**Background**

Pilots of 550 to 700 class model helicopters need a position servo that sets the pitch of the tail rotor. It makes small, fast corrections throughout a flight, and any slack shows as a wandering tail. We make drives and parts for model aircraft on our own lines, can pay for tooling, and plan 20,000 servos a year. This is a premium product: speed and precision come before cost, but cost still counts.

**Goals**

- Without load, 60 degrees in 0.048 s at 8.4 V, and in no more than 0.07 s at 6.0 V.
- Stall torque of 0.708 N m at 8.4 V; 0.2 N m held continuously.
- At least 60 degrees of travel each way from neutral.
- No more than 0.5 degrees of free play at the output.
- No damage if it is driven to the end of its travel at full power.
- Mass no more than 65 g.

**Constraints**

- The body drops through a 41 x 21 mm opening in a tray 3 mm thick, with its lead already attached.
- The tray holds it by four rubber bushes on a 48 x 10 mm pattern. The bushes fit 4.5 mm holes in material 2.5 mm thick. There is 60 mm of free length above the tray.
- The output axis is on the centre line, 10 mm from the body's cable end.
- Overall height is no more than 46 mm.
- Standard horns fit a 25-tooth spline of 5.96 mm, with an M3 screw. At least 3 mm of spline stands free. The pushrod pulls sideways on a horn arm of 10 mm or more.
- Supply is 6.0 to 8.4 V from the receiver, through a three-pin plug of 2.54 mm pitch on at least 230 mm of lead. The command is a pulse of 1,000 to 2,000 microseconds.
- It flies in dry weather, under constant vibration.

---

**What the tail asks of the output**

0.048 s per 60 degrees is 1,250 degrees a second, or 208 rpm. At the rated stall, a 10 mm horn puts 0.708 / 0.010 = 71 N sideways on the spline. The motor must have some torque in hand, so gears, bearings and stops are sized for its own full stall, worked out below as 0.88 N m and 88 N.

The free play is the hardest target. Every tooth gap, pin and bearing near the output adds to it.

**A motor that fits the opening**

A coreless motor of 17 x 20 mm fits upright between the side walls. At 8.4 V it runs at 23,800 x 8.4 / 7.4 = 27,000 rpm and stalls at 8.9 x 8.4 / 7.4 = 10.1 mN m.

Laid flat, it would save 3 mm of height, which the 46 mm limit doesn't need. It would also turn the fastest mesh into a right-angle one, whose backlash depends on the motor's endwise position too.

**Four stages on two pins**

The ratio is 45/15 x 46/13 x 46/13 x 42/13 = 121.

- Speed: 27,000 / 121 = 223 rpm, or 0.045 s per 60 degrees. At 6.0 V it is 0.063 s.
- Torque: with an estimated 72% efficiency, the rated stall needs 0.708 / (121 x 0.72) = 8.1 mN m of the motor's 10.1. The rest covers losses in lead and bridge. The full 10.1 mN m would give 0.88 N m.

Three equal stages would need 4.95 to 1 each. With a 13-tooth pinion of module 0.3 that is a 64-tooth wheel, 19.8 mm over its tips, but a 21 mm body with 1.2 mm walls leaves 18.6 mm. Finer teeth would fit, but they are weaker and forgive less error in the centres.

A separate pin for each gear, all in a row, would take 11 + 9 + 9 + 9 = 38 mm from the output axis. The opening leaves 31 mm. So the first and third gears share a centre pin, and the second runs on a pin directly above the motor. A hood on the gear deck covers the motor pinion and carries that outer pin, and the second wheel is shaped like a hat to run over it.

Tooth forces at full stall rise from 4.5 N at the motor to about 14, 47 and 114 N, so the faces grow from 1.0 to 1.3, 2.0 and 3.5 mm. The materials follow the load:

- brass motor pinion and aluminium 7075 first wheel
- brass second wheel
- hardened 42CrMo4 for the third wheel and the three compound pinions
- hardened stainless 420 for the output gear

The 13-tooth pinions are shifted outward by 0.4 to 0.45 module, past the 0.24 at which undercut ends.

The centre pin is 1.99 mm, of hardened bearing steel. The last mesh bends it by 121 N x 5.35 x 4.7 / 10.05 = 303 N mm, or about 390 MPa. The third wheel's mesh adds about a tenth, which is still low for that steel.

**Holding the shaft against the pushrod**

Two 6 x 10 mm ball bearings stand 8.85 mm apart, one in the top cover and one inside the output gear on a post of the deck. With the pull 1 mm below the spline's tip, the upper one carries 71 x 14.35 / 8.85 = 115 N from the horn and 24 N from the gear, 139 N in all. At the motor's full stall that becomes 173 N, against a static rating of 215 N. Plain bushes would carry the load too, but their running clearance would let the horn rock.

**Centres that a mould can't hold**

The last two meshes have 0.03 mm of backlash. Moulded seats hold a position zone of 0.11 mm. Two seats at its limits bring the centres 0.11 mm closer, which takes 0.11 x 2 x tan 20° = 0.08 mm out of the mesh, and it binds. Milled to 0.04 mm, they take 0.03 mm, and the small play of the pins keeps the gears free.

So the shaft seats, thrust faces, locating pegs and peg holes of deck and top cover are milled after moulding, in one set-up for each piece. The motor's seat stays as moulded, and its mesh gets 0.07 mm instead.

**A case in four layers**

Bottom cover, gear deck and top cover are injection moulded in PA6-GF30. At 20,000 a year this pays for moulds that form bosses, hood, ears and ribs in one shot.

The centre layer is extruded aluminium 6063, sawn, machined at both ends and anodised, with a cradle around the motor. At 0.9 A the winding gives off 0.9² x 2.4 = 1.9 W. A nylon wall of 1.3 mm around the can would add about 12 °C on its own, while aluminium spreads the heat along the case. Small closed holes would need thin cores in the die, so the screw ports are open slots along its length.

Four 2 x 30 mm screws clamp the stack from below, reaching 6.1 mm into the top cover. Two 1.6 mm screws from above close the gearbox on its own.

**Position sensing and the end of travel**

A bought potentiometer under the deck plugs straight into the output gear, so play in the train doesn't enter the reading. Sensing at the motor would miss that play. The blade and its socket are D-shaped and go together one way only.

A 2 mm spring pin in the output wheel meets two ribs in the top cover at 90 degrees each way, inside the potentiometer's 220 degrees. At full stall the pin sees 0.88 / 0.0059 = 149 N.

At full speed the ribs would also take the rotor's impact, so the firmware ends the travel at 65 degrees each way and brakes with 3.5 A from there at the latest. With an estimated inertia of 0.8 g cm², the rotor holds 0.32 J at 27,000 rpm. The motor's 10.1 mN m takes that up in 0.32 / 0.0101 = 32 rad, which is 15 degrees at the output. It stops at 80 degrees, 10 short of the ribs.

**Board, wires and lead**

The board lies beside the motor, held up against the centre case by a foam pad. Its bridge is rated at 5 A, against a stall current of 8.4 / 2.4 = 3.5 A. A reversal at full speed would draw up to twice that, so the firmware must hold every reversal to 3.5 A. The potentiometer's wires are 29 mm long and lie in a loop, so they can be soldered with the board outside the case.

The lead leaves through a rubber grommet. The grommet's nose ends 4.6 mm above the base so that the body can tilt through the tray.

**Assembly and service**

1. Press the pinions into their wheels, the motor pinion onto its shaft, the stop pin and lower bearing into the output gear, and the bush and outer pin into the deck. Stand the centre pin in its bush.
2. Screw the motor and the centred potentiometer under the deck.
3. Stack the first gear, washers, second gear, output gear and third gear, and grease them.
4. Fit the top cover with its bearing and bushes, and drive the two top screws.
5. Slide on the centre case, solder the potentiometer's wires to the board, seat it, solder the motor's wires, and close the bottom cover over the grommet with the four case screws.
6. Calibrate, test and label.

To change gears, take off the horn, take out all six case and top screws and lift the top cover.

**Check against the brief**

The changes called for under free play and the board's parts aren't in the model that follows yet, and they hold up its release.

- Speed: 0.045 s at 8.4 V and 0.063 s at 6.0 V by calculation, without the drag of gears and grease. That leaves about 7% in hand at 8.4 V, so it is to be tested. Both are running speeds: from a standstill the rotor's estimated inertia adds about 0.02 s, which would miss both limits. The buyer must say whether the time counts from a standstill; if so, the motor needs more torque for its inertia.
- Stall torque: met by calculation for 0.3 s at a time, with 72% efficiency, which is to be tested.
- Continuous torque: 0.9 A gives about 0.22 N m; the winding's temperature is to be tested.
- Travel: met, 65 degrees each way by command, against 60, and 90 to the ribs.
- Free play: missed. The teeth alone give 0.33 degrees, but pins, bushes and bearings bring it to an estimated 1 degree. To close that gap, the compound pinions' bores must be honed after pressing, the bearings' inner rings seated without slack, and the shaft seats milled closer than 0.04 mm so that the last two meshes can be cut with less backlash. The three go together, since the play in the bores is what keeps the gears free when their centres are closest. Whether that reaches 0.5 degrees in nylon, which swells in damp air, is still to be worked out with the fits, and all three steps add cost.
- Full power into the end stop: to be tested. The firmware brakes the output before it reaches the nylon ribs, but if the potentiometer fails they still take the rotor's impact. To absorb it at no more than full-stall torque, they would have to give by 0.72 x 0.32 / 0.88 = 0.26 rad, or 15 degrees, which they can't. So the firmware must also brake as soon as the reading fails or stops following the motor. Held at a standstill, the winding takes 3.5² x 2.4 = 29 W, 15 times its continuous 1.9 W. An estimated 1.5 g of copper then warms by 29 / (1.5 x 0.385) = 50 °C a second. So after 0.3 s, or 15 °C, the firmware cuts the current back to 0.9 A until the output reaches its commanded position or the command turns back. Movement alone mustn't restore full current, since at 0.9 A a strong load or a sprung linkage can push the output back. A gyro turns its command back constantly, so the firmware must also add up the heat of successive stalls. Full stall torque is there for at most 0.3 s at a time.
- Mass: met, 58.4 g of the 65 allowed.
- Opening: the body alone fits, at 40.5 x 20.5 mm. Tilting the lead's nose through the tray leaves almost no clearance and is to be tested.
- Mounting: met, 4.5 mm holes on 48 x 10 mm in 2.5 mm ears, 54 mm long overall where 60 are free.
- Output position: met, on the centre line, 10 mm from the cable end.
- Height: met, 41.5 mm of at most 46.
- Horn: met, 25 teeth on 5.96 mm, M3 thread, 3.8 mm free where 3 are needed.
- Lead and plug: met, 265 mm (at least 230) with a 2.54 mm three-pin plug.
- Supply and command pulse: the circuit is planned for them, but the board is still modelled bare; its parts must be placed, and the firmware is to be tested.
- Vibration: to be tested.
- Volume: the processes suit 20,000 a year.
- Cost: not costed. Milling the moulded seats adds to it.

Three trade-offs remain. The case isn't sealed, which dry weather allows. Holding a position draws current, since there is no brake. With all centres at their widest and all play taken up, the tooth overlap falls to an estimated 1.1, so the seats need regular inspection.

design.py (build123d, millimetres) builds the pieces and their assembly, and ends with product, the parts list, where each made piece names the folder of its shop programs. Its other words: bodies: what moves as one, the first standing still; joins: how the copies of a body hold; joints: a tree, each at 0 in the pose drawn; stops: copies that meet at the end of a range; couples: gears, screws, belts and cables; cables: drawn only; order: each copy with the way it comes from, and how far; show: about six seconds of the product at work; stands: false if it is held, hung or bolted down; mounted: what a wall, door or bench holds; part_of: the larger machine; yearly: how many are made in a year; spec: the ratings, loads, sizes and flows of such a product; drives: what moves each axis; tools: tool points with their payload; tolerances: datums, sizes and fits that matter, by piece. Part 1 of 2:

FILE: design.py
"""Standard-size high-voltage digital tail rotor servo: coreless motor, four metal spur stages, two ball bearings."""

import math
from collections import namedtuple

from build123d import *


VOLTS, STALL_NM, SPEED, GRAMS = 8.4, 0.708, 60 / 0.048, 58.4
CONTINUOUS_NM, HORN_ARM = 0.22, 10  # what the motor's winding bears without a rest, at 0.9 A, and the usual horn

# The case. Its four pieces share one origin, the middle of the base; heights count from there.
LENGTH, WIDTH, CORNER_R = 40.5, 20.5, 0.5
BOTTOM_TOP, CENTRE_TOP, DECK_TOP = 5.5, 18.2, 25.0
WALL, DRAFT, ROOT_R = 1.2, 0.5, 0.3
RIM, REBATE_DEPTH, REBATE_R = 0.8, 0.8, 1.7  # rebates in both ends of the centre case
LIP, LIP_HEIGHT, LIP_PLAY = 0.75, 0.7, 0.1  # registers between the case pieces
SKIRT = RIM + LIP_PLAY + LIP
CASE_SCREW_X, CASE_SCREW_Y, CASE_SCREW_D, CASE_SCREW_L = 17.75, 7.75, 2.0, 30
CASE_SCREWS = [(i * CASE_SCREW_X, j * CASE_SCREW_Y) for i in (-1, 1) for j in (-1, 1)]
CASE_CLEAR_D, CASE_PILOT_D, CASE_PILOT_DEPTH, COLUMN_R = 2.3, 1.7, 6.6, 1.9
CASE_HEAD_D, CASE_HEAD_H, CASE_POINT_L = 3.5, 0.9, 0.5

# The three shaft lines
OUTPUT_X = -LENGTH / 2 + 10
CENTRE_X = OUTPUT_X + 11
MOTOR_X = CENTRE_X + 9

# Two pegs of the deck set the top cover to it; one is relieved toward the other
PEG_X, PEG_Y, PEG_HOLE_D, PEG_PLAY, PEG_H, PEG_FLATS, PEG_CHAMFER, PEG_BOSS_R = (CENTRE_X + MOTOR_X) / 2, 8.3, 2.0, 0.02, 1.8, 1.7, 0.3, 1.8
PEGS = [(PEG_X, j * PEG_Y) for j in (-1, 1)]
PEG_D, PEG_HOLE_DEPTH, PEG_CORE_DEPTH = PEG_HOLE_D - PEG_PLAY, PEG_H + 0.4, 8
# Pegs, shaft seats and thrust faces of deck and cover are milled in one set-up each, where a tuned mould would hold them
SEAT_POSITION, SEAT_HEIGHT, MOULDED_POSITION = 0.04, 0.03, 0.11

# Top cover
EAR_Z, EAR_T, EAR_SPAN, EAR_R = 27.5, 2.5, 54, 1.7
MOUNT_X, MOUNT_Y, MOUNT_D, THROAT = 48, 10, 4.5, 2.5  # standard servo mount, four holes on 48 x 10
EAR_RIB_L, EAR_RIB_W, EAR_RIB_H, EAR_EDGE_R = 5, 1.0, 0.8, 0.3
SET_BACK, SET_BACK_X, SHUT_OFF = 0.2, 19.2, 5
SHOULDER, SHOULDER_R = [(-LENGTH / 2, 32.1), (-18.5, 34.0), (10, 34.0), (LENGTH / 2, 32.1)], 40
HUMP_FOOT, HUMP_TOP, HUMP_R, HUMP_W, HUMP_DRAFT, HUMP_EDGE_R = 31.0, 35.9, 9.9, 18.1, 2, 0.3
SLOPE, SLOPE_R = [(15.1, HUMP_TOP), (19.6, 32.2)], 2
BOSS_D, BOSS_TOP, DISC_D, DISC_STEP, CASE_TOP, SHAFT_HOLE_D = 13.4, 37.0, 11.8, 0.25, 37.7, 6.3
BOSS_RIBS, BOSS_RIB_R, BOSS_RIB_W, BOSS_RIB_H = 6, 8.7, 0.8, (0.7, 0.4)
FRAME_X, FRAME_L, FRAME_W, FRAME_H, FRAME_BAR = 7.2, 12.0, 17.2, 0.8, 0.6
LABEL_Z, LABEL_L, LABEL_W, LABEL_R, LABEL_T = 36.2, 10.4, 15.6, 0.5, 0.2
TOP_SCREW_X, TOP_SCREW_Y, TOP_SCREW_Z, TOP_SCREW_L = -3.4, 8.15, 34.9, 14
TOP_SCREWS = [(TOP_SCREW_X, j * TOP_SCREW_Y) for j in (-1, 1)]
SMALL_SCREW_D, SMALL_CLEAR_D, SMALL_PILOT_D, SMALL_BOSS_R, COUNTERBORE_D = 1.6, 1.8, 1.35, 1.7, 3.6
END_WALL, CEILING = 1.1, [(-LENGTH / 2, 31.4), (-15, 32.8), (9, 32.8), (LENGTH / 2, 30.9)]

# Gear deck
FLOOR_Z, FLOOR_T = 21.7, 1.1
FLOOR_TOP = FLOOR_Z + FLOOR_T
HOOD_D, HOOD_BORE, HOOD_CEILING, HOOD_TOP = 7.5, 5.7, 25.2, 26.2
HOOD_BOSS_D, HOOD_BOSS_TOP, HOOD_RELIEF_R, HOOD_RELIEF_DRAFT = 4.4, 28.4, 7.15, 3
POST_BASE_D, POST_L, POST_CHAMFER, POST_HOLE_D, POST_RIB_T, POST_RIB_H = 7.0, 2.4, 0.3, 3.0, 1.2, 1.5
PIN_BAR_X, PIN_BAR_W, PIN_BAR_H, TOP_BOSS_Z = CENTRE_X - 0.5, 1.2, 1.1, 20.4

# Centre case, an extruded profile
CENTRE_WALL, CRADLE_D, CRADLE_WALL, CRADLE_TIP_X, PORT_R, PORT_SLIT = 1.3, 17.2, 1.2, 14.0, 2.3, 1.6

# Bottom cover
BASE_R, BASE_CORNER_R, NOTCH_H, NOTCH_R, NOTCH_EDGE_R = 1.2, 0.8, 1.1, 2.25, 0.7
SEAT_R, LEDGE_X, LEDGE_R, LEDGE_Z = 2.2, 2.6, 1.1, 5.1

# Involute spur gears, 121 to 1 in all
PRESSURE_ANGLE, BACKLASH, CLOSE_BACKLASH = 20, 0.025, 0.015  # backlash off each tooth; the last two meshes, which the horn feels, are cut close
Gear = namedtuple("Gear", "module teeth shift backlash", defaults=[BACKLASH])
MOTOR_PINION, FIRST_WHEEL = Gear(0.3, 15, 0.15), Gear(0.3, 45, -0.25)  # more backlash, for the motor's seat is left as moulded
FIRST_PINION, SECOND_WHEEL = Gear(0.3, 13, 0.45), Gear(0.3, 46, 0.08)
SECOND_PINION, THIRD_WHEEL = FIRST_PINION._replace(backlash=CLOSE_BACKLASH), SECOND_WHEEL._replace(backlash=CLOSE_BACKLASH)
THIRD_PINION, OUTPUT_WHEEL = Gear(0.4, 13, 0.4, CLOSE_BACKLASH), Gear(0.4, 42, -0.4, CLOSE_BACKLASH)
MOTOR_PINION_L = 1.9
FIRST_FACE, SECOND_FACE, THIRD_FACE, OUTPUT_FACE = 1.0, 1.3, 2.0, 3.5
FIRST_BORE, SECOND_BORE, THIRD_BORE = 4.0, 4.0, 5.2
HAT_D, HAT_RECESS_D = 10, 8
SPIGOT_PRESS, LEAD_IN, EDGE, PINION_CHAMFER = 0.03, 0.2, 0.1, 0.3
PINION_HRC, WHEEL_HRC = 52, 48  # the steel gears are hardened in a vacuum and quenched in gas, free of scale

# Gear pins, their bushes and thrust washers
# The pinions' bores are too fine to grind: their 0.04 of play allows 0.01 for the quench and the press fit
PIN_D, RUNNING_BORE, SLIP_BORE, PIN_PRESS = 1.99, 2.03, 2.0, 0.02
CENTRE_PIN_Z, CENTRE_PIN_L, OUTER_PIN_Z, OUTER_PIN_L = FLOOR_Z, 13, 26.5, 8
BUSH_SEAT_D, BUSH_PRESS, BUSH_NOSE, BUSH_FLANGE_D, BUSH_FLANGE_T, BUSH_BOSS_D = 3.6, 0.04, 0.3, 4.6, 0.3, 5.6
DECK_BUSH_L, COVER_BUSH_L, COVER_SEAT_DEPTH = 1.1, 1.4, 1.5
WASHER_BORE, WASHER_D, WASHER_T = 2.1, 3.5, 0.2

# The gear stack, from the floor up. Gears that overlap stand GEAR_GAP apart, and each may lift by END_PLAY
GEAR_GAP, END_PLAY, PINION_PROUD = 0.6, 0.25, 0.1
DECK_BUSH_Z = FLOOR_TOP + 0.1
FIRST_PINION_Z = DECK_BUSH_Z + BUSH_FLANGE_T
FIRST_WHEEL_Z = FIRST_PINION_Z + PINION_PROUD
SECOND_WHEEL_Z = OUTPUT_Z = FIRST_WHEEL_Z + FIRST_FACE + GEAR_GAP
THIRD_PINION_Z = OUTPUT_WHEEL_Z = SECOND_WHEEL_Z + SECOND_FACE + GEAR_GAP
THIRD_WHEEL_Z = OUTPUT_WHEEL_Z + OUTPUT_FACE + GEAR_GAP
STACK_TOP = THIRD_WHEEL_Z + THIRD_FACE + PINION_PROUD
COVER_BUSH_Z = STACK_TOP + END_PLAY + BUSH_FLANGE_T
SECOND_PINION_Z = HOOD_BOSS_TOP + WASHER_T
FIRST_PINION_L, SECOND_PINION_L, THIRD_PINION_L = THIRD_PINION_Z - WASHER_T - FIRST_PINION_Z, STACK_TOP - SECOND_PINION_Z, STACK_TOP - THIRD_PINION_Z
HAT_H, HAT_RECESS_DEPTH = THIRD_WHEEL_Z - GEAR_GAP - SECOND_WHEEL_Z, SECOND_PINION_Z + PINION_PROUD - SECOND_WHEEL_Z
POST_TOP = OUTPUT_Z + POST_L

# Output gear
SPLINE_TEETH, SPLINE_D, SPLINE_ROOT_D, SPLINE_LAND, SPLINE_Z, SPLINE_TOP = 25, 5.96, 5.36, 0.14, 36.8, 41.5  # 25T servo horn spline
SPLINE_CHAMFER, HORN_THREAD, HORN_PITCH, HORN_TAP_DRILL, HORN_THREAD_L, HORN_HOLE_L = 0.4, 3, 0.5, 2.5, 5, 6.5  # M3 horn screw
COLLAR_D, HUB_D, HUB_R, HUB_TOP = 12, 7.0, 0.5, 33.3
SOCKET_D, SOCKET_FLAT, SOCKET_DEPTH, SOCKET_CHAMFER = 2.64, 0.8, 4.4, 0.3  # a D, which takes the potentiometer's shaft one way only
STOP_R, STOP_HOLE_DEPTH, STOP_RIB_T, STOP_WEB_L, STOP_RIB_Z, TRAVEL = 5.9, 2.3, 1.4, 4.0, 30.9, 90
STOP_PIN_D, STOP_PIN_L, STOP_PIN_WALL, STOP_PIN_SLIT, STOP_PIN_SPRING = 2, 5, 0.4, 0.2, 0.04  # ISO 8752 spring pin
STOP_PIN_Z = OUTPUT_WHEEL_Z + OUTPUT_FACE - STOP_HOLE_DEPTH

# Ball bearings MR106-2RS and MR106; each bears 215 N at rest, and a stall asks at most 140 N of the upper and 110 N of the lower
Bearing = namedtuple("Bearing", "bore outside width ring")
UPPER, LOWER = Bearing(6, 10, 3, 0.55), Bearing(6, 10, 2.5, 0.55)
UPPER_Z, RELIEF_D, RELIEF_DEPTH = 33.5, 8.8, 0.2
JOURNAL_D, POST_D = UPPER.bore - 0.01, LOWER.bore - 0.02  # the inner rings slide on
UPPER_SEAT_D, LOWER_SEAT_D = UPPER.outside - 0.04, LOWER.outside - 0.01  # the outer rings are pressed in

# Coreless motor
MOTOR_D, MOTOR_L, MOTOR_CAP_D, MOTOR_CAP_L, MOTOR_PILOT_D, MOTOR_PILOT_L = 17, 20, 12, 1.6, 6, 0.8
MOTOR_SHAFT_D, MOTOR_KNURL_D, MOTOR_SHAFT_OUT, MOTOR_SCREW_PITCH, MOTOR_SCREW_L, MOTOR_THREAD_L = 2.0, 2.04, 3.2, 11, 3, 2.6
MOTOR_TAG_R, MOTOR_TAG_ANGLE, MOTOR_TAG_Z, MOTOR_ROOM_D = 7.6, 15, 2.3, 17.4
MOTOR_PINION_Z = FLOOR_Z + MOTOR_SHAFT_OUT - MOTOR_PINION_L
MOTOR_SEAT_D, MOTOR_OHMS = MOTOR_PILOT_D + 0.03, 2.4
MOTOR_SCREWS = [(MOTOR_X, j * MOTOR_SCREW_PITCH / 2) for j in (-1, 1)]

# Potentiometer
POT_Z, POT_D, POT_H, POT_PILOT_D, POT_PILOT_L, POT_SHAFT_D, POT_BLADE_L = 18.2, 10.6, 4.0, 4.5, 5.0, 2.6, 2.6
POT_SCREW_PITCH, POT_LUG_W, POT_LUG_T, POT_SCREW_L, POT_PIN_Y, POT_PIN_L, POT_PIN_PITCH = 14, 3.0, 0.8, 4, 4.3, 0.8, 1.8
POT_FLAT, POT_RIB_X, POT_RIB_L, POT_RIB_CRUSH = 0.7, 0.7, 1.6, 0.04  # the blade slides in its socket; two crush ribs take up the play, and grip with about 10 N
POT_SCREWS = [(OUTPUT_X, j * POT_SCREW_PITCH / 2) for j in (-1, 1)]

# Control board, its wire holes and its pad
BOARD_T, BOARD_X0, BOARD_X1, BOARD_W, BOARD_MOTOR_R, BOARD_NOTCH_R = 1.0, -18.4, 4.0, 16.8, 8.9, 1.4
BOARD_Z = BOTTOM_TOP + REBATE_DEPTH - BOARD_T
LEAD_HOLES = [(-15.4, k * 2.0) for k in (-1, 0, 1)]
MOTOR_HOLES = [(0.3, j * 6.8) for j in (-1, 1)]
POT_HOLES = [(OUTPUT_X - 1 + k * POT_PIN_PITCH, -6.8) for k in (-1, 0, 1)]
POWER_HOLE_D, SIGNAL_HOLE_D = 0.9, 0.6
MOTOR_WIRE_D, POT_WIRE_D, BARE_END_D, WIRE_BEND, POT_LOOP_X = 1.0, 0.8, 0.65, 3, -6.0  # WIRE_BEND: the least radius, in diameters
PAD_X, PAD_L, PAD_W, PAD_R, PAD_T = -7.0, 12, 12, 1, 4.5  # squeezed by a third under the chips, the pad holds the board up against the centre case

# Lead, grommet and plug
WIRE_D, LEAD_L, LEAD_Z, LEAD_TURN_R = 1.4, 265, 3.2, 14
GROMMET_W, GROMMET_H, GROMMET_FLANGE_W, GROMMET_FLANGE_T, GROMMET_TAPER = 6.0, 3.6, 7.6, 0.8, 5
GROMMET_NOSE_L, GROMMET_NOSE_H = 3.0, 2.8  # low enough to tilt through a 41 x 21 opening in a 3 mm tray
GROMMET_SQUEEZE, LEAD_GRIP = 0.4, 0.2  # the case squeezes the grommet, and the grommet the lead
PLUG_L, PLUG_W, PLUG_H, PLUG_PITCH, PLUG_X, PLUG_Y = 14, 7.9, 2.6, 2.54, -78, -6.3  # three-pin JR radio-control plug

UP = (Align.CENTER, Align.CENTER, Align.MIN)
DOWN = (Align.CENTER, Align.CENTER, Align.MAX)


def tan(degrees):
    return math.tan(math.radians(degrees))


def polar(radius, degrees):
    return radius * math.cos(math.radians(degrees)), radius * math.sin(math.radians(degrees))


def tip_d(gear):
    return gear.module * (gear.teeth + 2 + 2 * gear.shift)


def outline(z, inset=0.0, radius=CORNER_R):
    """The case's plan at height z, drawn in by inset all round."""
    with BuildSketch(Plane.XY.offset(z)) as plan:
        RectangleRounded(LENGTH - 2 * inset, WIDTH - 2 * inset, radius)
    return plan.sketch


def discs(z, centres, diameter):
    with BuildSketch(Plane.XY.offset(z)) as plan:
        with Locations(*centres):
            Circle(diameter / 2)
    return plan.sketch


def side_view(points):
    """A polygon of (x, z) points on the case's middle plane."""
    with BuildSketch(Plane.XZ) as view:
        with BuildLine():
            Polyline(*points, close=True)
        make_face()
    return view.sketch


def blended(points, corner, radius):
    """A side view with one corner rounded."""
    with BuildSketch(Plane.XZ) as view:
        with BuildLine():
            Polyline(*points, close=True)
        make_face()
        fillet(view.vertices().sort_by_distance(corner)[0], radius)
    return view.sketch


def tooth_gaps(gear, z=0.0):
    """The spaces between the involute teeth of a gear, with a tooth on +x."""
    m, angle = gear.module, math.radians(PRESSURE_ANGLE)
    pitch = m * gear.teeth / 2
    base, root, over = pitch * math.cos(angle), pitch - m * (1.25 - gear.shift), tip_d(gear) / 2 + 0.1 * m
    half_tooth = (m * (math.pi / 2 + 2 * gear.shift * math.tan(angle)) - gear.backlash) / (2 * pitch)

    def flank(radius, side):
        roll = math.acos(min(base / radius, 1))
        half_gap = math.pi / gear.teeth - half_tooth - (math.tan(angle) - angle) + (math.tan(roll) - roll)
        return polar(radius, side * math.degrees(half_gap))

    foot = root + 0.2 * m
    start = base if base > foot + 0.1 * m else foot
    with BuildSketch() as gap:
        with BuildLine():
            ThreePointArc(flank(foot, -1), (root, 0), flank(foot, 1))
            for side in (-1, 1):
                if start > foot:
                    Line(flank(foot, side), flank(start, side))
                ThreePointArc(flank(start, side), flank((start + over) / 2, side), flank(over, side))
            ThreePointArc(flank(over, -1), (over, 0), flank(over, 1))
        make_face()
    with BuildSketch(Plane.XY.offset(z)) as gaps:
        with PolarLocations(0, gear.teeth, start_angle=180 / gear.teeth):
            add(gap.sketch)
    return gaps.sketch


# ---------------------------------------------------------------- top cover

def hump_plan(z, inset=0.0):
    """Round about the output shaft, then straight to the motor end."""
    radius, half, reach, end = HUMP_R - inset, HUMP_W / 2 - inset, TOP_SCREW_X - OUTPUT_X, LENGTH / 2 - 0.5
    leave = math.degrees(math.atan2(half, reach) + math.acos(radius / math.hypot(reach, half)))
    x, y = polar(radius, leave)
    with BuildSketch(Plane.XY.offset(z)) as plan:
        with BuildLine():
            ThreePointArc((OUTPUT_X + x, y), (OUTPUT_X - radius, 0), (OUTPUT_X + x, -y))
            Polyline((OUTPUT_X + x, -y), (TOP_SCREW_X, -half), (end, -half), (end, half), (TOP_SCREW_X, half), (OUTPUT_X + x, y))
        make_face()
    return plan.sketch


def hump(inset=0.0):
    (x0, z0), (x1, z1) = SLOPE
    run = (x1 - x0) / (z0 - z1)
    shift = inset * (math.hypot(1, run) - run)
    foot = HUMP_FOOT - inset
    top, low = (x0 - shift, z0 - inset), (x0 - shift + run * (z0 - HUMP_FOOT), foot)
    with BuildPart() as part:
        extrude(hump_plan(foot, inset), CASE_TOP - HUMP_FOOT, dir=(0, 0, 1), taper=HUMP_DRAFT)
        extrude(blended([top, low, (-LENGTH, foot), (-LENGTH, top[1])], top, SLOPE_R - inset), WIDTH, both=True, mode=Mode.INTERSECT)
        lengthwise = part.edges().filter_by(Axis.Y, reverse=True)
        crest = lengthwise.filter_by(lambda e: e.center().Z > top[1] - 0.01 or (e.center().X > top[0] - SLOPE_R and e.center().Z > z1 + 1 - inset))
        fillet(crest, ROOT_R if inset else HUMP_EDGE_R)
    return part.part


def top_cover_room():
    """The gear room under the top cover, with its seats, columns and stops."""
    pins = [(CENTRE_X, 0), (MOTOR_X, 0)]
    with BuildPart() as room:
        with BuildSketch(Plane.XY.offset(DECK_TOP)):
            RectangleRounded(LENGTH - 2 * END_WALL, WIDTH - 2 * WALL, 1.0)
        walls = extrude(amount=HUMP_TOP - DECK_TOP, taper=DRAFT)
        extrude(side_view([*CEILING, (LENGTH / 2, DECK_TOP), (-LENGTH / 2, DECK_TOP)]), WIDTH, both=True, mode=Mode.INTERSECT)
        fillet(room.edges().filter_by(lambda e: e.center().Z > EAR_Z + EAR_T and abs(e.center().Y) > 1), ROOT_R)
        add(hump(WALL) & walls)
        # Screw and peg columns, a full wall under each counterbore, the bearing's boss and the bushes' bosses hang from the roof
        for centres, radius, z in ((CASE_SCREWS, COLUMN_R, DECK_TOP), (TOP_SCREWS, SMALL_BOSS_R, DECK_TOP), (PEGS, PEG_BOSS_R, DECK_TOP),
                                   (TOP_SCREWS, COUNTERBORE_D / 2 + WALL, TOP_SCREW_Z - WALL),
                                   ([(OUTPUT_X, 0)], UPPER.outside / 2 + WALL, UPPER_Z), (pins, BUSH_BOSS_D / 2, COVER_BUSH_Z)):
            with Locations(*[(x, y, z) for x, y in centres]):
                Cone(radius, radius + (HUMP_TOP - z) * tan(DRAFT), HUMP_TOP - z, align=UP, mode=Mode.SUBTRACT)
        # Two ribs, each with a web behind it, stop the output gear's pin a quarter turn each way from neutral
        with BuildSketch(Plane.XY.offset(STOP_RIB_Z)):
            for j, side in ((-1, Align.MAX), (1, Align.MIN)):
                with Locations((OUTPUT_X + STOP_PIN_D / 2, j * (UPPER.outside / 2 + 0.1))):
                    Rectangle(STOP_RIB_T, WIDTH / 2, align=(Align.MIN, side))
                    Rectangle(STOP_WEB_L, STOP_RIB_T, align=(Align.MIN, side))
        extrude(amount=HUMP_TOP - STOP_RIB_Z, taper=-DRAFT, mode=Mode.SUBTRACT)
        # Seats for the bearing and the bushes
        extrude(discs(UPPER_Z, [(OUTPUT_X, 0)], UPPER_SEAT_D), UPPER.width)
        extrude(discs(UPPER_Z, [(OUTPUT_X, 0)], RELIEF_D), UPPER.width + RELIEF_DEPTH)
        extrude(discs(COVER_BUSH_Z, pins, BUSH_SEAT_D), COVER_SEAT_DEPTH)
        with Locations((OUTPUT_X, 0, UPPER_Z)):
            Cone(UPPER.outside / 2 + 0.1, UPPER.outside / 2 - 0.1, 0.5, align=UP)
    return room.part


def make_top_cover():
    with BuildPart() as ear_ribs:
        with BuildSketch(Plane.XY.offset(EAR_Z + EAR_T)):
            SlotOverall(LENGTH + 2 * EAR_RIB_L, EAR_RIB_W)
        extrude(amount=EAR_RIB_H, taper=HUMP_DRAFT)
        fillet(ear_ribs.edges().group_by(Axis.Z)[-1], EAR_EDGE_R)
    with BuildPart() as cover:
        extrude(outline(DECK_TOP), HUMP_TOP - DECK_TOP, taper=DRAFT)
        # The shoulder has a chamfer at the cable end, and a long blend down to the motor end
        extrude(blended([*SHOULDER, (LENGTH / 2, DECK_TOP), (-LENGTH / 2, DECK_TOP)], SHOULDER[2], SHOULDER_R), WIDTH, both=True, mode=Mode.INTERSECT)
        # The end walls stand back under the ears
        lean = (EAR_Z - DECK_TOP) * tan(SHUT_OFF)
        for i in (-1, 1):
            extrude(side_view([(i * (SET_BACK_X - lean), DECK_TOP), (i * LENGTH, DECK_TOP), (i * LENGTH, EAR_Z), (i * SET_BACK_X, EAR_Z)]), WIDTH, both=True, mode=Mode.SUBTRACT)
        extrude(outline(DECK_TOP, SET_BACK), EAR_Z - DECK_TOP, taper=-DRAFT)
        # Ears with four open slots and a rib each
        with BuildSketch(Plane.XY.offset(EAR_Z)):
            RectangleRounded(EAR_SPAN, WIDTH - 2 * (EAR_Z - DECK_TOP) * tan(DRAFT), EAR_R)
        extrude(amount=EAR_T, taper=DRAFT)
        with BuildSketch(Plane.XY.offset(EAR_Z)):
            with GridLocations(MOUNT_X, MOUNT_Y, 2, 2):
                Circle(MOUNT_D / 2)
            with GridLocations(EAR_SPAN, MOUNT_Y, 2, 2):
                Rectangle(EAR_SPAN - MOUNT_X, THROAT)
        extrude(amount=EAR_T, mode=Mode.SUBTRACT)
        add(ear_ribs.part)
        # Gear hump, output boss with its ribs, and label frame
        add(hump())
        extrude(discs(HUMP_TOP, [(OUTPUT_X, 0)], BOSS_D), BOSS_TOP - HUMP_TOP, taper=HUMP_DRAFT)
        fillet(cover.edges().group_by(Axis.Z)[-1], 0.2)
        with BuildSketch(Plane.XZ.shift_origin((OUTPUT_X, 0, 0))):
            with BuildLine():
                rim, crown = (DISC_D / 2 - 0.1, BOSS_TOP + DISC_STEP), (SHAFT_HOLE_D / 2 - 0.1, CASE_TOP)
                Polyline(crown, (0, CASE_TOP), (0, BOSS_TOP), (DISC_D / 2, BOSS_TOP), rim)
                TangentArc(crown, rim, tangent=(1, 0))
            make_face()
        revolve(axis=Axis((OUTPUT_X, 0, 0), (0, 0, 1)))
        root = BOSS_D / 2 - 0.2
        rib = extrude(side_view([(root, 0), (BOSS_RIB_R, 0), (BOSS_RIB_R - 0.1, BOSS_RIB_H[1]), (root, BOSS_RIB_H[0])]), BOSS_RIB_W / 2, both=True, mode=Mode.PRIVATE)
        with Locations((OUTPUT_X, 0, HUMP_TOP)):
            with PolarLocations(0, BOSS_RIBS):
                add(rib)
        with BuildSketch(Plane.XY.offset(HUMP_TOP)):
            with Locations((FRAME_X, 0)):
                RectangleRounded(FRAME_L, FRAME_W, 0.5)
        extrude(amount=FRAME_H)
        with BuildSketch(Plane.XY.offset(LABEL_Z)):
            with Locations((FRAME_X, 0)):
                RectangleRounded(FRAME_L - 2 * FRAME_BAR, FRAME_W - 2 * FRAME_BAR, 0.2)
        extrude(amount=FRAME_H, mode=Mode.SUBTRACT)
        # The two top screws sink into bulges of the hump's sides
        extrude(discs(HUMP_FOOT, TOP_SCREWS, COUNTERBORE_D), TOP_SCREW_Z - HUMP_FOOT)
        extrude(discs(TOP_SCREW_Z, TOP_SCREWS, COUNTERBORE_D), HUMP_TOP - TOP_SCREW_Z, mode=Mode.SUBTRACT)
        add(top_cover_room(), mode=Mode.SUBTRACT)
        extrude(discs(UPPER_Z, [(OUTPUT_X, 0)], SHAFT_HOLE_D), CASE_TOP - UPPER_Z, mode=Mode.SUBTRACT)
        with Locations(*[(x, y, TOP_SCREW_Z) for x, y in TOP_SCREWS]):
            Cone(SMALL_CLEAR_D / 2 + (TOP_SCREW_Z - DECK_TOP) * tan(DRAFT), SMALL_CLEAR_D / 2, TOP_SCREW_Z - DECK_TOP, align=DOWN, mode=Mode.SUBTRACT)
        extrude(discs(DECK_TOP, CASE_SCREWS, CASE_PILOT_D), CASE_PILOT_DEPTH, mode=Mode.SUBTRACT)
        extrude(discs(DECK_TOP, PEGS, CASE_PILOT_D), PEG_CORE_DEPTH, mode=Mode.SUBTRACT)
        extrude(discs(DECK_TOP, PEGS, PEG_HOLE_D), PEG_HOLE_DEPTH, mode=Mode.SUBTRACT)
    return cover.part


# ---------------------------------------------------------------- gear deck, centre case, bottom cover

def hood_relief():
    """The room in which the first wheel drops past the hood; it opens the hood's window."""
    window = HOOD_CEILING - FLOOR_TOP
    wide = HOOD_RELIEF_R + window * tan(HOOD_RELIEF_DRAFT)
    with BuildPart() as relief:
        with Locations((CENTRE_X, 0, FLOOR_TOP)):
            Cone(HOOD_RELIEF_R, wide, window, align=UP)
        with Locations((CENTRE_X, 0, HOOD_CEILING)):
            Cone(wide, wide + (HOOD_BOSS_TOP - HOOD_CEILING) * tan(DRAFT), HOOD_BOSS_TOP - HOOD_CEILING, align=UP)
    return relief.part


def peg_relief():
    """Two flats on the far peg, so that the pair goes in whatever their distance."""
    with BuildPart() as relief:
        with Locations(*[(PEG_X, PEG_Y + j * (PEG_FLATS + PEG_D) / 2, DECK_TOP) for j in (-1, 1)]):
            Box(2 * PEG_D, PEG_D, PEG_H, align=UP)
    return relief.part


def make_gear_deck():
    """Carries motor, potentiometer, gear pins and the lower bearing."""
    lip_z = CENTRE_TOP - LIP_HEIGHT
    output, centre, motor = [(OUTPUT_X, 0)], [(CENTRE_X, 0)], [(MOTOR_X, 0)]
    with BuildPart() as hood:
        extrude(discs(FLOOR_TOP, motor, HOOD_D), HOOD_TOP - FLOOR_TOP, taper=DRAFT)
        extrude(discs(HOOD_TOP, motor, HOOD_BOSS_D), HOOD_BOSS_TOP - HOOD_TOP, taper=DRAFT)
        add(hood_relief(), mode=Mode.SUBTRACT)
    with BuildPart() as pegs:
        extrude(discs(DECK_TOP, PEGS, PEG_D), PEG_H)
        chamfer(pegs.edges().group_by(Axis.Z)[-1], PEG_CHAMFER)
        add(peg_relief(), mode=Mode.SUBTRACT)
    # The hollows below and above the floor, round the screw columns and bosses
    with BuildPart() as bay:
        extrude(outline(lip_z, SKIRT, 1.0), FLOOR_Z - lip_z, taper=DRAFT)
        extrude(discs(lip_z, motor, MOTOR_ROOM_D), FLOOR_Z - lip_z, taper=DRAFT)
        for centres, radius, z in ((CASE_SCREWS, COLUMN_R + 0.1, CENTRE_TOP), (TOP_SCREWS, SMALL_BOSS_R, TOP_BOSS_Z), (POT_SCREWS, SMALL_BOSS_R, POT_Z)):
            with Locations(*[(x, y, z) for x, y in centres]):
                Cone(radius, radius + (FLOOR_Z - z) * tan(DRAFT), FLOOR_Z - z, align=UP, mode=Mode.SUBTRACT)
        fillet(bay.edges().group_by(Axis.Z)[-1], ROOT_R)
    with BuildPart() as tray:
        extrude(outline(FLOOR_TOP, WALL + LIP_PLAY + LIP, 1.0), DECK_TOP + LIP_HEIGHT - FLOOR_TOP)
        extrude(discs(FLOOR_TOP, CASE_SCREWS, 2 * COLUMN_R + 0.2), DECK_TOP - FLOOR_TOP, taper=DRAFT, mode=Mode.SUBTRACT)
        extrude(discs(FLOOR_TOP, TOP_SCREWS + PEGS, 2 * SMALL_BOSS_R), DECK_TOP - FLOOR_TOP, taper=DRAFT, mode=Mode.SUBTRACT)
        extrude(discs(FLOOR_TOP, output, POST_BASE_D), OUTPUT_Z - FLOOR_TOP, taper=DRAFT, mode=Mode.SUBTRACT)
        # Three ribs brace the post against the load of the last mesh
        with BuildSketch(Plane.XY.offset(FLOOR_TOP)):
            for end in (*TOP_SCREWS, (END_WALL - LENGTH / 2, 0)):
                SlotCenterPoint(((OUTPUT_X + end[0]) / 2, end[1] / 2), end, POST_RIB_T)
        extrude(amount=POST_RIB_H, mode=Mode.SUBTRACT)
        fillet(tray.edges().group_by(Axis.Z)[0], ROOT_R)
    with BuildPart() as deck:
        extrude(outline(CENTRE_TOP), DECK_TOP - CENTRE_TOP, taper=DRAFT)
        extrude(outline(lip_z, RIM + LIP_PLAY, REBATE_R), LIP_HEIGHT)
        with BuildSketch(Plane.XY.offset(DECK_TOP)):
            Rectangle(LENGTH - 2 * (END_WALL + LIP_PLAY), WIDTH - 2 * (WALL + LIP_PLAY))
            with Locations(*CASE_SCREWS):
                Rectangle(2 * COLUMN_R + 1, 2 * COLUMN_R + 1, mode=Mode.SUBTRACT)
            with Locations(*TOP_SCREWS):
                Rectangle(2 * SMALL_BOSS_R + 1, 2 * SMALL_BOSS_R + 1, mode=Mode.SUBTRACT)
            with Locations(*PEGS):
                Rectangle(2 * PEG_BOSS_R + 3, 2 * PEG_BOSS_R + 1, mode=Mode.SUBTRACT)
        extrude(amount=LIP_HEIGHT)
        add([bay.part, tray.part], mode=Mode.SUBTRACT)
        # Hollow post for the lower bearing, boss for the centre bush, and the hood over the motor pinion
        extrude(discs(OUTPUT_Z, output, POST_D), POST_L)
        chamfer(deck.edges().group_by(Axis.Z)[-1], POST_CHAMFER)
        extrude(discs(FLOOR_TOP, centre, BUSH_BOSS_D), DECK_BUSH_Z - FLOOR_TOP)
        add([hood.part, pegs.part])
        # Seats and holes
        extrude(discs(FLOOR_Z, output, POT_PILOT_D + 0.1), OUTPUT_Z - WALL - FLOOR_Z, mode=Mode.SUBTRACT)
        extrude(discs(FLOOR_Z, output, POST_HOLE_D), POST_TOP - FLOOR_Z, taper=DRAFT, mode=Mode.SUBTRACT)
        extrude(discs(FLOOR_Z, centre, BUSH_SEAT_D), DECK_BUSH_Z - FLOOR_Z, mode=Mode.SUBTRACT)
        extrude(discs(FLOOR_Z, motor, MOTOR_SEAT_D), FLOOR_T, mode=Mode.SUBTRACT)
        extrude(discs(FLOOR_TOP, motor, HOOD_BORE), HOOD_CEILING - FLOOR_TOP, taper=DRAFT, mode=Mode.SUBTRACT)
        extrude(discs(OUTER_PIN_Z, motor, PIN_D - PIN_PRESS), HOOD_BOSS_TOP - OUTER_PIN_Z, mode=Mode.SUBTRACT)
        extrude(discs(FLOOR_Z, MOTOR_SCREWS, SMALL_CLEAR_D), FLOOR_T, mode=Mode.SUBTRACT)
        extrude(discs(POT_Z, POT_SCREWS, SMALL_PILOT_D), FLOOR_Z + 0.2 - POT_Z, mode=Mode.SUBTRACT)
        extrude(discs(TOP_BOSS_Z, TOP_SCREWS, SMALL_PILOT_D), DECK_TOP - TOP_BOSS_Z, mode=Mode.SUBTRACT)
        extrude(discs(lip_z, CASE_SCREWS, CASE_CLEAR_D), DECK_TOP - lip_z, taper=DRAFT, mode=Mode.SUBTRACT)
        extrude(discs(lip_z, CASE_SCREWS, 2 * COLUMN_R + 1.6), LIP_HEIGHT, mode=Mode.SUBTRACT)
        # The centre pin stands on a bar across the bush's seat, clear of the motor
        with Locations((PIN_BAR_X, 0, CENTRE_PIN_Z)):
            Box(PIN_BAR_W, BUSH_BOSS_D, PIN_BAR_H, align=DOWN)
    return deck.part


def centre_profile(cradle_d=CRADLE_D):
    """The extruded section: a bay for the board, a cradle for the motor and four open screw ports."""
    with BuildSketch() as voids:
        Rectangle(LENGTH - 2 * CENTRE_WALL, WIDTH - 2 * CENTRE_WALL)
        with Locations(*CASE_SCREWS):
            Circle(PORT_R, mode=Mode.SUBTRACT)
        with Locations((MOTOR_X, 0)):
            Circle(CRADLE_D / 2 + CRADLE_WALL, mode=Mode.SUBTRACT)
        with Locations((MOTOR_X, 0)):
            Rectangle(LENGTH, WIDTH, align=(Align.MIN, Align.CENTER), mode=Mode.SUBTRACT)
        fillet(voids.vertices(), 0.6)
        with BuildSketch(mode=Mode.PRIVATE) as end_room:
            with Locations((CRADLE_TIP_X, 0)):
                Rectangle(LENGTH / 2 - CENTRE_WALL - CRADLE_TIP_X, WIDTH - 2 * CENTRE_WALL, align=(Align.MIN, Align.CENTER))
            with Locations(*CASE_SCREWS):
                Circle(PORT_R, mode=Mode.SUBTRACT)
            fillet(end_room.vertices(), 0.4)
        add(end_room.sketch)
        with Locations((MOTOR_X, 0)):
            Circle(cradle_d / 2)
        for x, y in CASE_SCREWS:
            with Locations(Location((x, y), math.degrees(math.atan2(-math.copysign(1, y), -math.copysign(1, x))))):
                Circle(CASE_CLEAR_D / 2)
                Rectangle(PORT_R + 0.5, PORT_SLIT, align=(Align.MIN, Align.CENTER))
    with BuildSketch() as profile:
        RectangleRounded(LENGTH, WIDTH, CORNER_R)
        add(voids.sketch, mode=Mode.SUBTRACT)
    return profile.sketch


def make_centre_case():
    with BuildPart() as centre:
        extrude(Pos(Z=BOTTOM_TOP) * centre_profile(), CENTRE_TOP - BOTTOM_TOP)
        for z in (BOTTOM_TOP, CENTRE_TOP - REBATE_DEPTH):
            extrude(outline(z, RIM, REBATE_R), REBATE_DEPTH, mode=Mode.SUBTRACT)
    return centre.part


def corner_notches(z, radius):
    """Four corners cut away round the case screws."""
    with BuildSketch(Plane.XY.offset(z)) as plan:
        with Locations(*[(x + math.copysign(3, x), y + math.copysign(3, y)) for x, y in CASE_SCREWS]):
            RectangleRounded(2 * radius + 6, 2 * radius + 6, radius)
    return plan.sketch


def grommet_notch(x):
    """The notch for the grommet in the bottom cover's end wall, seen along the lead."""
    z0, z1 = BOTTOM_TOP - GROMMET_H, BOTTOM_TOP + 1
    low, high = GROMMET_W / 2 - GROMMET_H * tan(GROMMET_TAPER), GROMMET_W / 2 + tan(GROMMET_TAPER)
    with BuildSketch(Plane.YZ.offset(x)) as notch:
        Polygon((-low, z0), (low, z0), (high, z1), (-high, z1), align=None)
    return notch.sketch


def make_bottom_cover():
    lip_top = BOTTOM_TOP + LIP_HEIGHT
    with BuildPart() as corners:
        extrude(outline(BOTTOM_TOP, radius=BASE_CORNER_R), NOTCH_H - BOTTOM_TOP, taper=DRAFT)
        fillet(corners.edges().group_by(Axis.Z)[0], NOTCH_EDGE_R)
    with BuildPart() as room:
        extrude(outline(lip_top, SKIRT, 1.0), WALL - lip_top, taper=DRAFT)
        extrude(discs(lip_top, [(MOTOR_X, 0)], MOTOR_ROOM_D), WALL - lip_top, taper=DRAFT)
        fillet(room.edges().group_by(Axis.Z)[0], ROOT_R)
        extrude(corner_notches(WALL, NOTCH_R + WALL), NOTCH_H, mode=Mode.SUBTRACT)
        extrude(discs(WALL, CASE_SCREWS, 2 * SEAT_R), LEDGE_Z - WALL, taper=DRAFT, mode=Mode.SUBTRACT)
        extrude(discs(WALL, [(LEDGE_X, j * (WIDTH / 2 - SKIRT)) for j in (-1, 1)], 2 * LEDGE_R), LEDGE_Z - WALL, taper=DRAFT, mode=Mode.SUBTRACT)
    with BuildPart() as cover:
        extrude(outline(BOTTOM_TOP, radius=BASE_R + 0.5), -BOTTOM_TOP, taper=DRAFT)
        fillet(cover.edges().group_by(Axis.Z)[0], BASE_R)
        extrude(corner_notches(0, NOTCH_R), NOTCH_H + NOTCH_EDGE_R + 0.2, mode=Mode.SUBTRACT)
        add(corners.part)
        extrude(outline(BOTTOM_TOP, RIM + LIP_PLAY, REBATE_R), LIP_HEIGHT)
        add(room.part, mode=Mode.SUBTRACT)
        extrude(discs(BOTTOM_TOP, CASE_SCREWS, 2 * COLUMN_R + 1.6), LIP_HEIGHT, mode=Mode.SUBTRACT)
        extrude(discs(BOTTOM_TOP, CASE_SCREWS, CASE_CLEAR_D), NOTCH_H - BOTTOM_TOP, taper=DRAFT, mode=Mode.SUBTRACT)
        extrude(grommet_notch(-LENGTH / 2 - 1), SKIRT + 1.5, mode=Mode.SUBTRACT)
    return cover.part


# ---------------------------------------------------------------- gear train

def bore_wall(diameter, z0, z1):
    """A chamfered bore, from its top down, as (radius, height) points."""
    r = diameter / 2
    return [(r + EDGE, z1), (r, z1 - EDGE), (r, z0 + EDGE), (r + EDGE, z0)]


def pinion(gear, length, spigot_l, wheel_bore):
    """A pinion whose lower end is turned down: the stubs of its teeth bite into the wheel's bore."""
    tip, spigot = tip_d(gear) / 2, (wheel_bore + SPIGOT_PRESS) / 2
    with BuildPart() as part:
        revolve(side_view([(spigot - EDGE, 0), (spigot, LEAD_IN), (spigot, spigot_l), (tip, spigot_l), (tip, length - PINION_CHAMFER), (tip - PINION_CHAMFER, length), *bore_wall(RUNNING_BORE, 0, length)]), Axis.Z)
        extrude(tooth_gaps(gear), length, mode=Mode.SUBTRACT)
    return part.part


def plain_gear(gear, face, bore):
    tip = tip_d(gear) / 2
    with BuildPart() as part:
        revolve(side_view([(tip, 0), (tip, face - EDGE), (tip - EDGE, face), *bore_wall(bore, 0, face)]), Axis.Z)
        extrude(tooth_gaps(gear), face, mode=Mode.SUBTRACT)
    return part.part


FIRST_SPIGOT_L = FIRST_WHEEL_Z + FIRST_FACE - FIRST_PINION_Z
SECOND_SPIGOT_L = SECOND_WHEEL_Z + HAT_H - SECOND_PINION_Z
THIRD_SPIGOT_L = THIRD_PINION_Z + THIRD_PINION_L - THIRD_WHEEL_Z


def make_motor_pinion():
    return plain_gear(MOTOR_PINION, MOTOR_PINION_L, MOTOR_SHAFT_D)


def make_first_wheel():
    return plain_gear(FIRST_WHEEL, FIRST_FACE, FIRST_BORE)


def make_first_pinion():
    return pinion(FIRST_PINION, FIRST_PINION_L, FIRST_SPIGOT_L, FIRST_BORE)


def make_second_wheel():
    """Shaped like a hat, to run over the deck's hood."""
    tip, hat, recess, bore = tip_d(SECOND_WHEEL) / 2, HAT_D / 2, HAT_RECESS_D / 2, SECOND_BORE / 2
    with BuildPart() as wheel:
        revolve(side_view([(recess, 0), (tip, 0), (tip, SECOND_FACE - EDGE), (tip - EDGE, SECOND_FACE), (hat, SECOND_FACE), (hat, HAT_H - LEAD_IN), (hat - LEAD_IN, HAT_H),
                           (bore + EDGE, HAT_H), (bore, HAT_H - EDGE), (bore, HAT_RECESS_DEPTH), (recess, HAT_RECESS_DEPTH)]), Axis.Z)
        extrude(tooth_gaps(SECOND_WHEEL), SECOND_FACE, mode=Mode.SUBTRACT)
    return wheel.part


def make_second_pinion():
    return pinion(SECOND_PINION, SECOND_PINION_L, SECOND_SPIGOT_L, SECOND_BORE)


def make_third_wheel():
    return plain_gear(THIRD_WHEEL, THIRD_FACE, THIRD_BORE)


def make_third_pinion():
    return pinion(THIRD_PINION, THIRD_PINION_L, THIRD_SPIGOT_L, THIRD_BORE)


# Heights on the output gear, from its collar
WHEEL_FROM = OUTPUT_WHEEL_Z - OUTPUT_Z
WHEEL_TO = WHEEL_FROM + OUTPUT_FACE
HUB_TO, SPLINE_FROM, OUTPUT_L = HUB_TOP - OUTPUT_Z, SPLINE_Z - OUTPUT_Z, SPLINE_TOP - OUTPUT_Z
SOCKET_FROM = LOWER.width + RELIEF_DEPTH


def spline_grooves():
    root, over = SPLINE_ROOT_D / 2, SPLINE_D / 2 + 0.03
    mouth = math.pi * SPLINE_D / SPLINE_TEETH - SPLINE_LAND
    with BuildSketch(Plane.XY.offset(SPLINE_FROM)) as grooves:
        with PolarLocations(0, SPLINE_TEETH, start_angle=180 / SPLINE_TEETH):
            Polygon((root, -SPLINE_LAND / 2), (over, -mouth / 2), (over, mouth / 2), (root, SPLINE_LAND / 2), align=None)
    return grooves.sketch


def blade_socket():
    """The socket for the potentiometer's blade, with its lead-in."""
    def section(z, wider):
        with BuildSketch(Plane.XY.offset(z)) as plan:
            Circle(SOCKET_D / 2 + wider)
            with Locations((0, SOCKET_FLAT + wider)):
                Rectangle(2 * SOCKET_D, SOCKET_D, align=(Align.CENTER, Align.MIN), mode=Mode.SUBTRACT)
        return plan.sketch

    with BuildPart() as socket:
        extrude(section(SOCKET_FROM, 0), SOCKET_DEPTH)
        extrude(section(SOCKET_FROM, SOCKET_CHAMFER), SOCKET_CHAMFER, taper=45)
    return socket.part


def stop_hole():
    """A blind hole for the stop pin, above the lower bearing's seat."""
    with BuildPart() as hole:
        extrude(discs(WHEEL_TO - STOP_HOLE_DEPTH, [(-STOP_R, 0)], STOP_PIN_D), STOP_HOLE_DEPTH + 1)
    return hole.part


def make_output_gear():
    tip, spline, seat = tip_d(OUTPUT_WHEEL) / 2, SPLINE_D / 2, LOWER_SEAT_D / 2
    with BuildPart() as gear:
        hub_root = (HUB_D / 2, WHEEL_TO)
        revolve(blended([(0, SOCKET_FROM), (RELIEF_D / 2, SOCKET_FROM), (RELIEF_D / 2, LOWER.width), (seat, LOWER.width), (seat, LEAD_IN), (seat + LEAD_IN, 0),
                         (COLLAR_D / 2, 0), (COLLAR_D / 2, WHEEL_FROM), (tip, WHEEL_FROM), (tip, WHEEL_TO - LEAD_IN), (tip - LEAD_IN, WHEEL_TO), hub_root, (HUB_D / 2, HUB_TO),
                         (JOURNAL_D / 2, HUB_TO), (JOURNAL_D / 2, SPLINE_FROM), (spline, SPLINE_FROM), (spline, OUTPUT_L - SPLINE_CHAMFER), (spline - SPLINE_CHAMFER, OUTPUT_L), (0, OUTPUT_L)],
                        hub_root, HUB_R), Axis.Z)
        extrude(tooth_gaps(OUTPUT_WHEEL, WHEEL_FROM), OUTPUT_FACE, mode=Mode.SUBTRACT)
        extrude(spline_grooves(), OUTPUT_L - SPLINE_FROM, mode=Mode.SUBTRACT)
        # Tapped hole for the horn screw
        with Locations((0, 0, OUTPUT_L)):
            Cylinder(HORN_THREAD / 2, HORN_THREAD_L, align=DOWN, mode=Mode.SUBTRACT)
            Cylinder(HORN_TAP_DRILL / 2, HORN_HOLE_L, align=DOWN, mode=Mode.SUBTRACT)
            Cone(HORN_THREAD / 2, HORN_THREAD / 2 + LEAD_IN, LEAD_IN, align=DOWN, mode=Mode.SUBTRACT)
        add([blade_socket(), stop_hole()], mode=Mode.SUBTRACT)
    return gear.part


def bush(length, bore):
    """A flanged bush, knurled outside; the flange lies below z = 0 and takes the gear's thrust."""
    body, flange = (BUSH_SEAT_D + BUSH_PRESS) / 2, BUSH_FLANGE_D / 2
    with BuildPart() as part:
        revolve(side_view([(flange, -BUSH_FLANGE_T), (flange, 0), (body, 0), (body, length - BUSH_NOSE), (body - BUSH_NOSE / 2, length), *bore_wall(bore, -BUSH_FLANGE_T, length)]), Axis.Z)
    return part.part


def make_deck_bush():
    return bush(DECK_BUSH_L, SLIP_BORE)


def make_cover_bush():
    return bush(COVER_BUSH_L, SLIP_BORE)


# ---------------------------------------------------------------- board, pad, grommet, label

def board_outline():
    with BuildSketch() as plan:
        with Locations((BOARD_X0, 0)):
            Rectangle(BOARD_X1 - BOARD_X0, BOARD_W, align=(Align.MIN, Align.CENTER))
        with Locations((MOTOR_X, 0)):
            Circle(BOARD_MOTOR_R, mode=Mode.SUBTRACT)
        with Locations(*CASE_SCREWS):
            Circle(BOARD_NOTCH_R, mode=Mode.SUBTRACT)
    return plan.sketch


def make_control_board():
    with BuildPart() as board:
        extrude(board_outline(), BOARD_T)
        extrude(discs(0, LEAD_HOLES + MOTOR_HOLES, POWER_HOLE_D), BOARD_T, mode=Mode.SUBTRACT)
        extrude(discs(0, POT_HOLES, SIGNAL_HOLE_D), BOARD_T, mode=Mode.SUBTRACT)
    return board.part


def make_foam_pad():
    with BuildPart() as pad:
        with BuildSketch():
            RectangleRounded(PAD_L, PAD_W, PAD_R)
        extrude(amount=PAD_T)
    return pad.part


def make_label():
    with BuildPart() as label:
        with BuildSketch():
            RectangleRounded(LABEL_L, LABEL_W, LABEL_R)
        extrude(amount=LABEL_T)
    return label.part


def make_grommet():
    """Its origin lies on the lead, in the case's end face; nose outside, flange inside."""
    middle = BOTTOM_TOP - GROMMET_H / 2 - LEAD_Z
    with BuildPart() as grommet:
        with BuildSketch(Plane.YZ):
            with Locations((0, middle)):
                Trapezoid(GROMMET_W, GROMMET_H + GROMMET_SQUEEZE, 90 - GROMMET_TAPER, rotation=180)
        extrude(amount=SKIRT + 0.05)
        with BuildSketch(Plane.YZ.offset(SKIRT + 0.05)):
            with Locations((0, middle - 0.2)):
                Rectangle(GROMMET_FLANGE_W, GROMMET_H - 0.4)
        extrude(amount=GROMMET_FLANGE_T)
        with BuildSketch(Plane.YZ):
            Rectangle(GROMMET_FLANGE_W, GROMMET_NOSE_H)
        with BuildSketch(Plane.YZ.offset(-GROMMET_NOSE_L)):
            Rectangle(GROMMET_W - 0.2, GROMMET_NOSE_H - 0.2)
        loft()
        with BuildSketch(Plane.YZ):
            SlotOverall(3 * WIRE_D - LEAD_GRIP, WIRE_D - LEAD_GRIP)
        extrude(amount=LENGTH, both=True, mode=Mode.SUBTRACT)
    return grommet.part


# ---------------------------------------------------------------- bought parts

def make_motor():
    """Its mounting face is z = 0."""
    can = MOTOR_L - MOTOR_CAP_L
    with BuildPart() as motor:
        Cylinder(MOTOR_D / 2, can, align=DOWN)
        fillet(motor.edges().filter_by(GeomType.CIRCLE), 0.4)
        Cylinder(MOTOR_CAP_D / 2, MOTOR_L, align=DOWN)
        Cylinder(MOTOR_PILOT_D / 2, MOTOR_PILOT_L, align=UP)
        with Locations((0, 0, MOTOR_TAG_Z - FLOOR_Z)):
            with PolarLocations(MOTOR_TAG_R, 2, -MOTOR_TAG_ANGLE, 4 * MOTOR_TAG_ANGLE):
                Box(3, 1.2, 0.3, align=(Align.MAX, Align.CENTER, Align.CENTER))
        with Locations((0, 0, MOTOR_PILOT_L)):
            Cylinder(MOTOR_SHAFT_D / 2 + 0.03, can, align=DOWN, mode=Mode.SUBTRACT)
        with GridLocations(0, MOTOR_SCREW_PITCH, 1, 2):
            Cylinder(SMALL_SCREW_D / 2, MOTOR_THREAD_L, align=DOWN, mode=Mode.SUBTRACT)
    return motor.part


def make_motor_shaft():
    with BuildPart() as shaft:
        with Locations((0, 0, MOTOR_SHAFT_OUT)):
            Cylinder(MOTOR_SHAFT_D / 2, MOTOR_SHAFT_OUT + MOTOR_L - MOTOR_CAP_L - MOTOR_PILOT_L - 0.1, align=DOWN)
            Cylinder(MOTOR_KNURL_D / 2, MOTOR_PINION_L, align=DOWN)
        chamfer(shaft.edges().group_by(Axis.Z)[-1], LEAD_IN)
    return shaft.part

def make_potentiometer():
    """Its mounting face is z = 0."""
    with BuildPart() as pot:
        Cylinder(POT_D / 2, POT_H, align=DOWN)
        Cylinder(POT_PILOT_D / 2, POT_PILOT_L, align=UP)
        with BuildSketch():
            SlotCenterToCenter(POT_SCREW_PITCH, POT_LUG_W, rotation=90)
            with GridLocations(0, POT_SCREW_PITCH, 1, 2):
                Circle(SMALL_CLEAR_D / 2, mode=Mode.SUBTRACT)
        extrude(amount=-POT_LUG_T)
        with Locations((0, POT_PIN_Y, -POT_H)):
            with GridLocations(POT_PIN_PITCH, 0, 3, 1):
                Box(0.8, 0.3, POT_PIN_L, align=DOWN)
        with Locations((0, 0, POT_PILOT_L)):
            Cylinder(POT_SHAFT_D / 2 + 0.03, POT_PILOT_L + POT_H - 1, align=DOWN, mode=Mode.SUBTRACT)
    return pot.part


def make_potentiometer_shaft():
    """Its blade is a D, with a lead-in all round and two crush ribs on the flat."""
    blade, rib = OUTPUT_Z + SOCKET_FROM - SOCKET_CHAMFER - POT_Z, SOCKET_FLAT + POT_RIB_CRUSH - POT_FLAT
    with BuildPart() as shaft:
        with Locations((0, 0, 1.1 - POT_H)):
            Cylinder(POT_SHAFT_D / 2, blade + POT_BLADE_L + POT_H - 1.1, align=UP)
        with Locations((0, POT_FLAT + 0.5, blade)):
            Box(POT_SHAFT_D, 1, POT_BLADE_L, align=UP, mode=Mode.SUBTRACT)
        chamfer(shaft.edges().group_by(Axis.Z)[-1], SOCKET_CHAMFER)
        with Locations(*[(i * POT_RIB_X, POT_FLAT, blade) for i in (-1, 1)]):
            Cylinder(rib, POT_RIB_L, align=UP)
            with Locations((0, 0, POT_RIB_L)):
                Cone(rib, rib / 4, 0.5, align=UP)
    return shaft.part


def inner_ring(bearing):
    with BuildPart() as ring:
        with BuildSketch():
            Circle(bearing.bore / 2 + bearing.ring)
            Circle(bearing.bore / 2, mode=Mode.SUBTRACT)
        extrude(amount=bearing.width)
    return ring.part


def outer_ring(bearing):
    """With its balls and cage."""
    outside, land, shield, w = bearing.outside / 2, bearing.outside / 2 - bearing.ring, bearing.bore / 2 + bearing.ring + 0.03, bearing.width
    with BuildPart() as ring:
        revolve(side_view([(outside, 0), (outside, w), (land, w), (land, w - 0.2), (shield, w - 0.2), (shield, 0.2), (land, 0.2), (land, 0)]), Axis.Z)
    return ring.part


def make_upper_bearing_inner():
    return inner_ring(UPPER)


def make_upper_bearing_outer():
    return outer_ring(UPPER)


def make_lower_bearing_inner():
    return inner_ring(LOWER)


def make_lower_bearing_outer():
    return outer_ring(LOWER)


def dowel(length):
    with BuildPart() as pin:
        Cylinder(PIN_D / 2, length, align=UP)
        chamfer(pin.edges().filter_by(GeomType.CIRCLE), 0.2)
    return pin.part


def make_centre_pin():
    return dowel(CENTRE_PIN_L)


def make_outer_pin():
    return dowel(OUTER_PIN_L)


def make_thrust_washer():
    with BuildPart() as washer:
        with BuildSketch():
            Circle(WASHER_D / 2)
            Circle(WASHER_BORE / 2, mode=Mode.SUBTRACT)
        extrude(amount=WASHER_T)
    return washer.part


def make_stop_pin():
    with BuildPart() as pin:
        Cylinder((STOP_PIN_D + STOP_PIN_SPRING) / 2, STOP_PIN_L, align=UP)
        chamfer(pin.edges().filter_by(GeomType.CIRCLE), LEAD_IN)
        Cylinder(STOP_PIN_D / 2 - STOP_PIN_WALL, STOP_PIN_L, align=UP, mode=Mode.SUBTRACT)
        Box(STOP_PIN_D, STOP_PIN_SLIT, STOP_PIN_L, align=(Align.MIN, Align.CENTER, Align.MIN), mode=Mode.SUBTRACT)
    return pin.part


def pan_screw(d, length, head_d, head_h, point_l, point_d):
    """A pan head screw with a cross recess."""
    with BuildPart() as screw:
        with BuildSketch(Plane.XZ):
            with BuildLine():
                Polyline((0.34 * head_d, head_h), (0, head_h), (0, -length), (point_d / 2, -length), (d / 2, point_l - length), (d / 2, 0), (head_d / 2, 0), (head_d / 2, head_h / 2))
                TangentArc((head_d / 2, head_h / 2), (0.34 * head_d, head_h), tangent=(0, 1))
            make_face()
        revolve(axis=Axis.Z)
        wing = side_view([(-0.3 * head_d, head_h), (0.3 * head_d, head_h), (0.1 * head_d, 0.3 * head_h), (-0.1 * head_d, 0.3 * head_h)])
        for turn in (0, 90):
            extrude(Rot(Z=turn) * wing, 0.07 * head_d, both=True, mode=Mode.SUBTRACT)
    return screw.part


def tapping_screw(d, length):
    return pan_screw(d, length, 1.9 * d, 0.83 * d, 0.8 * d, 0.2 * d)


def make_case_screw():
    return pan_screw(CASE_SCREW_D, CASE_SCREW_L, CASE_HEAD_D, CASE_HEAD_H, CASE_POINT_L, CASE_PILOT_D - 0.2)


def make_top_screw():
    return tapping_screw(SMALL_SCREW_D, TOP_SCREW_L)


def make_potentiometer_screw():
    return tapping_screw(SMALL_SCREW_D, POT_SCREW_L)


def make_motor_screw():
    return pan_screw(SMALL_SCREW_D, MOTOR_SCREW_L, 3.2, 1.3, 0.2, 1.2)


def make_plug():
    """The lead enters at x = 0; two chamfered edges key the plug."""
    with BuildPart() as plug:
        Box(PLUG_L, PLUG_W, PLUG_H, align=(Align.MIN, Align.CENTER, Align.MIN))
        chamfer(plug.edges().filter_by(Axis.X).group_by(Axis.Z)[0], 0.6)
        with Locations((0, 0, PLUG_H / 2)):
            with GridLocations(0, PLUG_PITCH, 1, 3):
                Box(4, 1.8, 1.6, mode=Mode.SUBTRACT)
        with Locations((PLUG_L, 0, PLUG_H / 2)):
            with GridLocations(0, PLUG_PITCH, 1, 3):
                Box(12, 0.9, 0.9, mode=Mode.SUBTRACT)
        with Locations((PLUG_L / 2, 0, PLUG_H)):
            with GridLocations(0, PLUG_PITCH, 1, 3):
                Box(4, 1.6, 0.6, mode=Mode.SUBTRACT)
    return plug.part


if __name__ == "__main__":
    over = (180, 0, 0)
    case_screw, top_screw, motor_screw, pot_screw = make_case_screw(), make_top_screw(), make_motor_screw(), make_potentiometer_screw()
    cover_bush, washer = make_cover_bush(), make_thrust_washer()
    assembly = Compound(children=[
        Location((0, 0, 0)) * make_gear_deck(),  # Gear deck-1
        Location((0, 0, 0)) * make_top_cover(),  # Top cover-1
        Location((0, 0, 0)) * make_centre_case(),  # Centre case-1
        Location((0, 0, 0)) * make_bottom_cover(),  # Bottom cover-1
        Location((FRAME_X, 0, LABEL_Z)) * make_label(),  # Label-1
        *[Location((x, y, TOP_SCREW_Z), (0, 0, 20)) * top_screw for x, y in TOP_SCREWS],  # Top screw
        *[Location((x, y, NOTCH_H), over) * case_screw for x, y in CASE_SCREWS],  # Case screw
        Location((MOTOR_X, 0, FLOOR_Z)) * make_motor(),  # Motor-1
        Location((MOTOR_X, 0, FLOOR_Z)) * make_motor_shaft(),  # Motor shaft-1
        *[Location((x, y, FLOOR_TOP)) * motor_screw for x, y in MOTOR_SCREWS],  # Motor screw
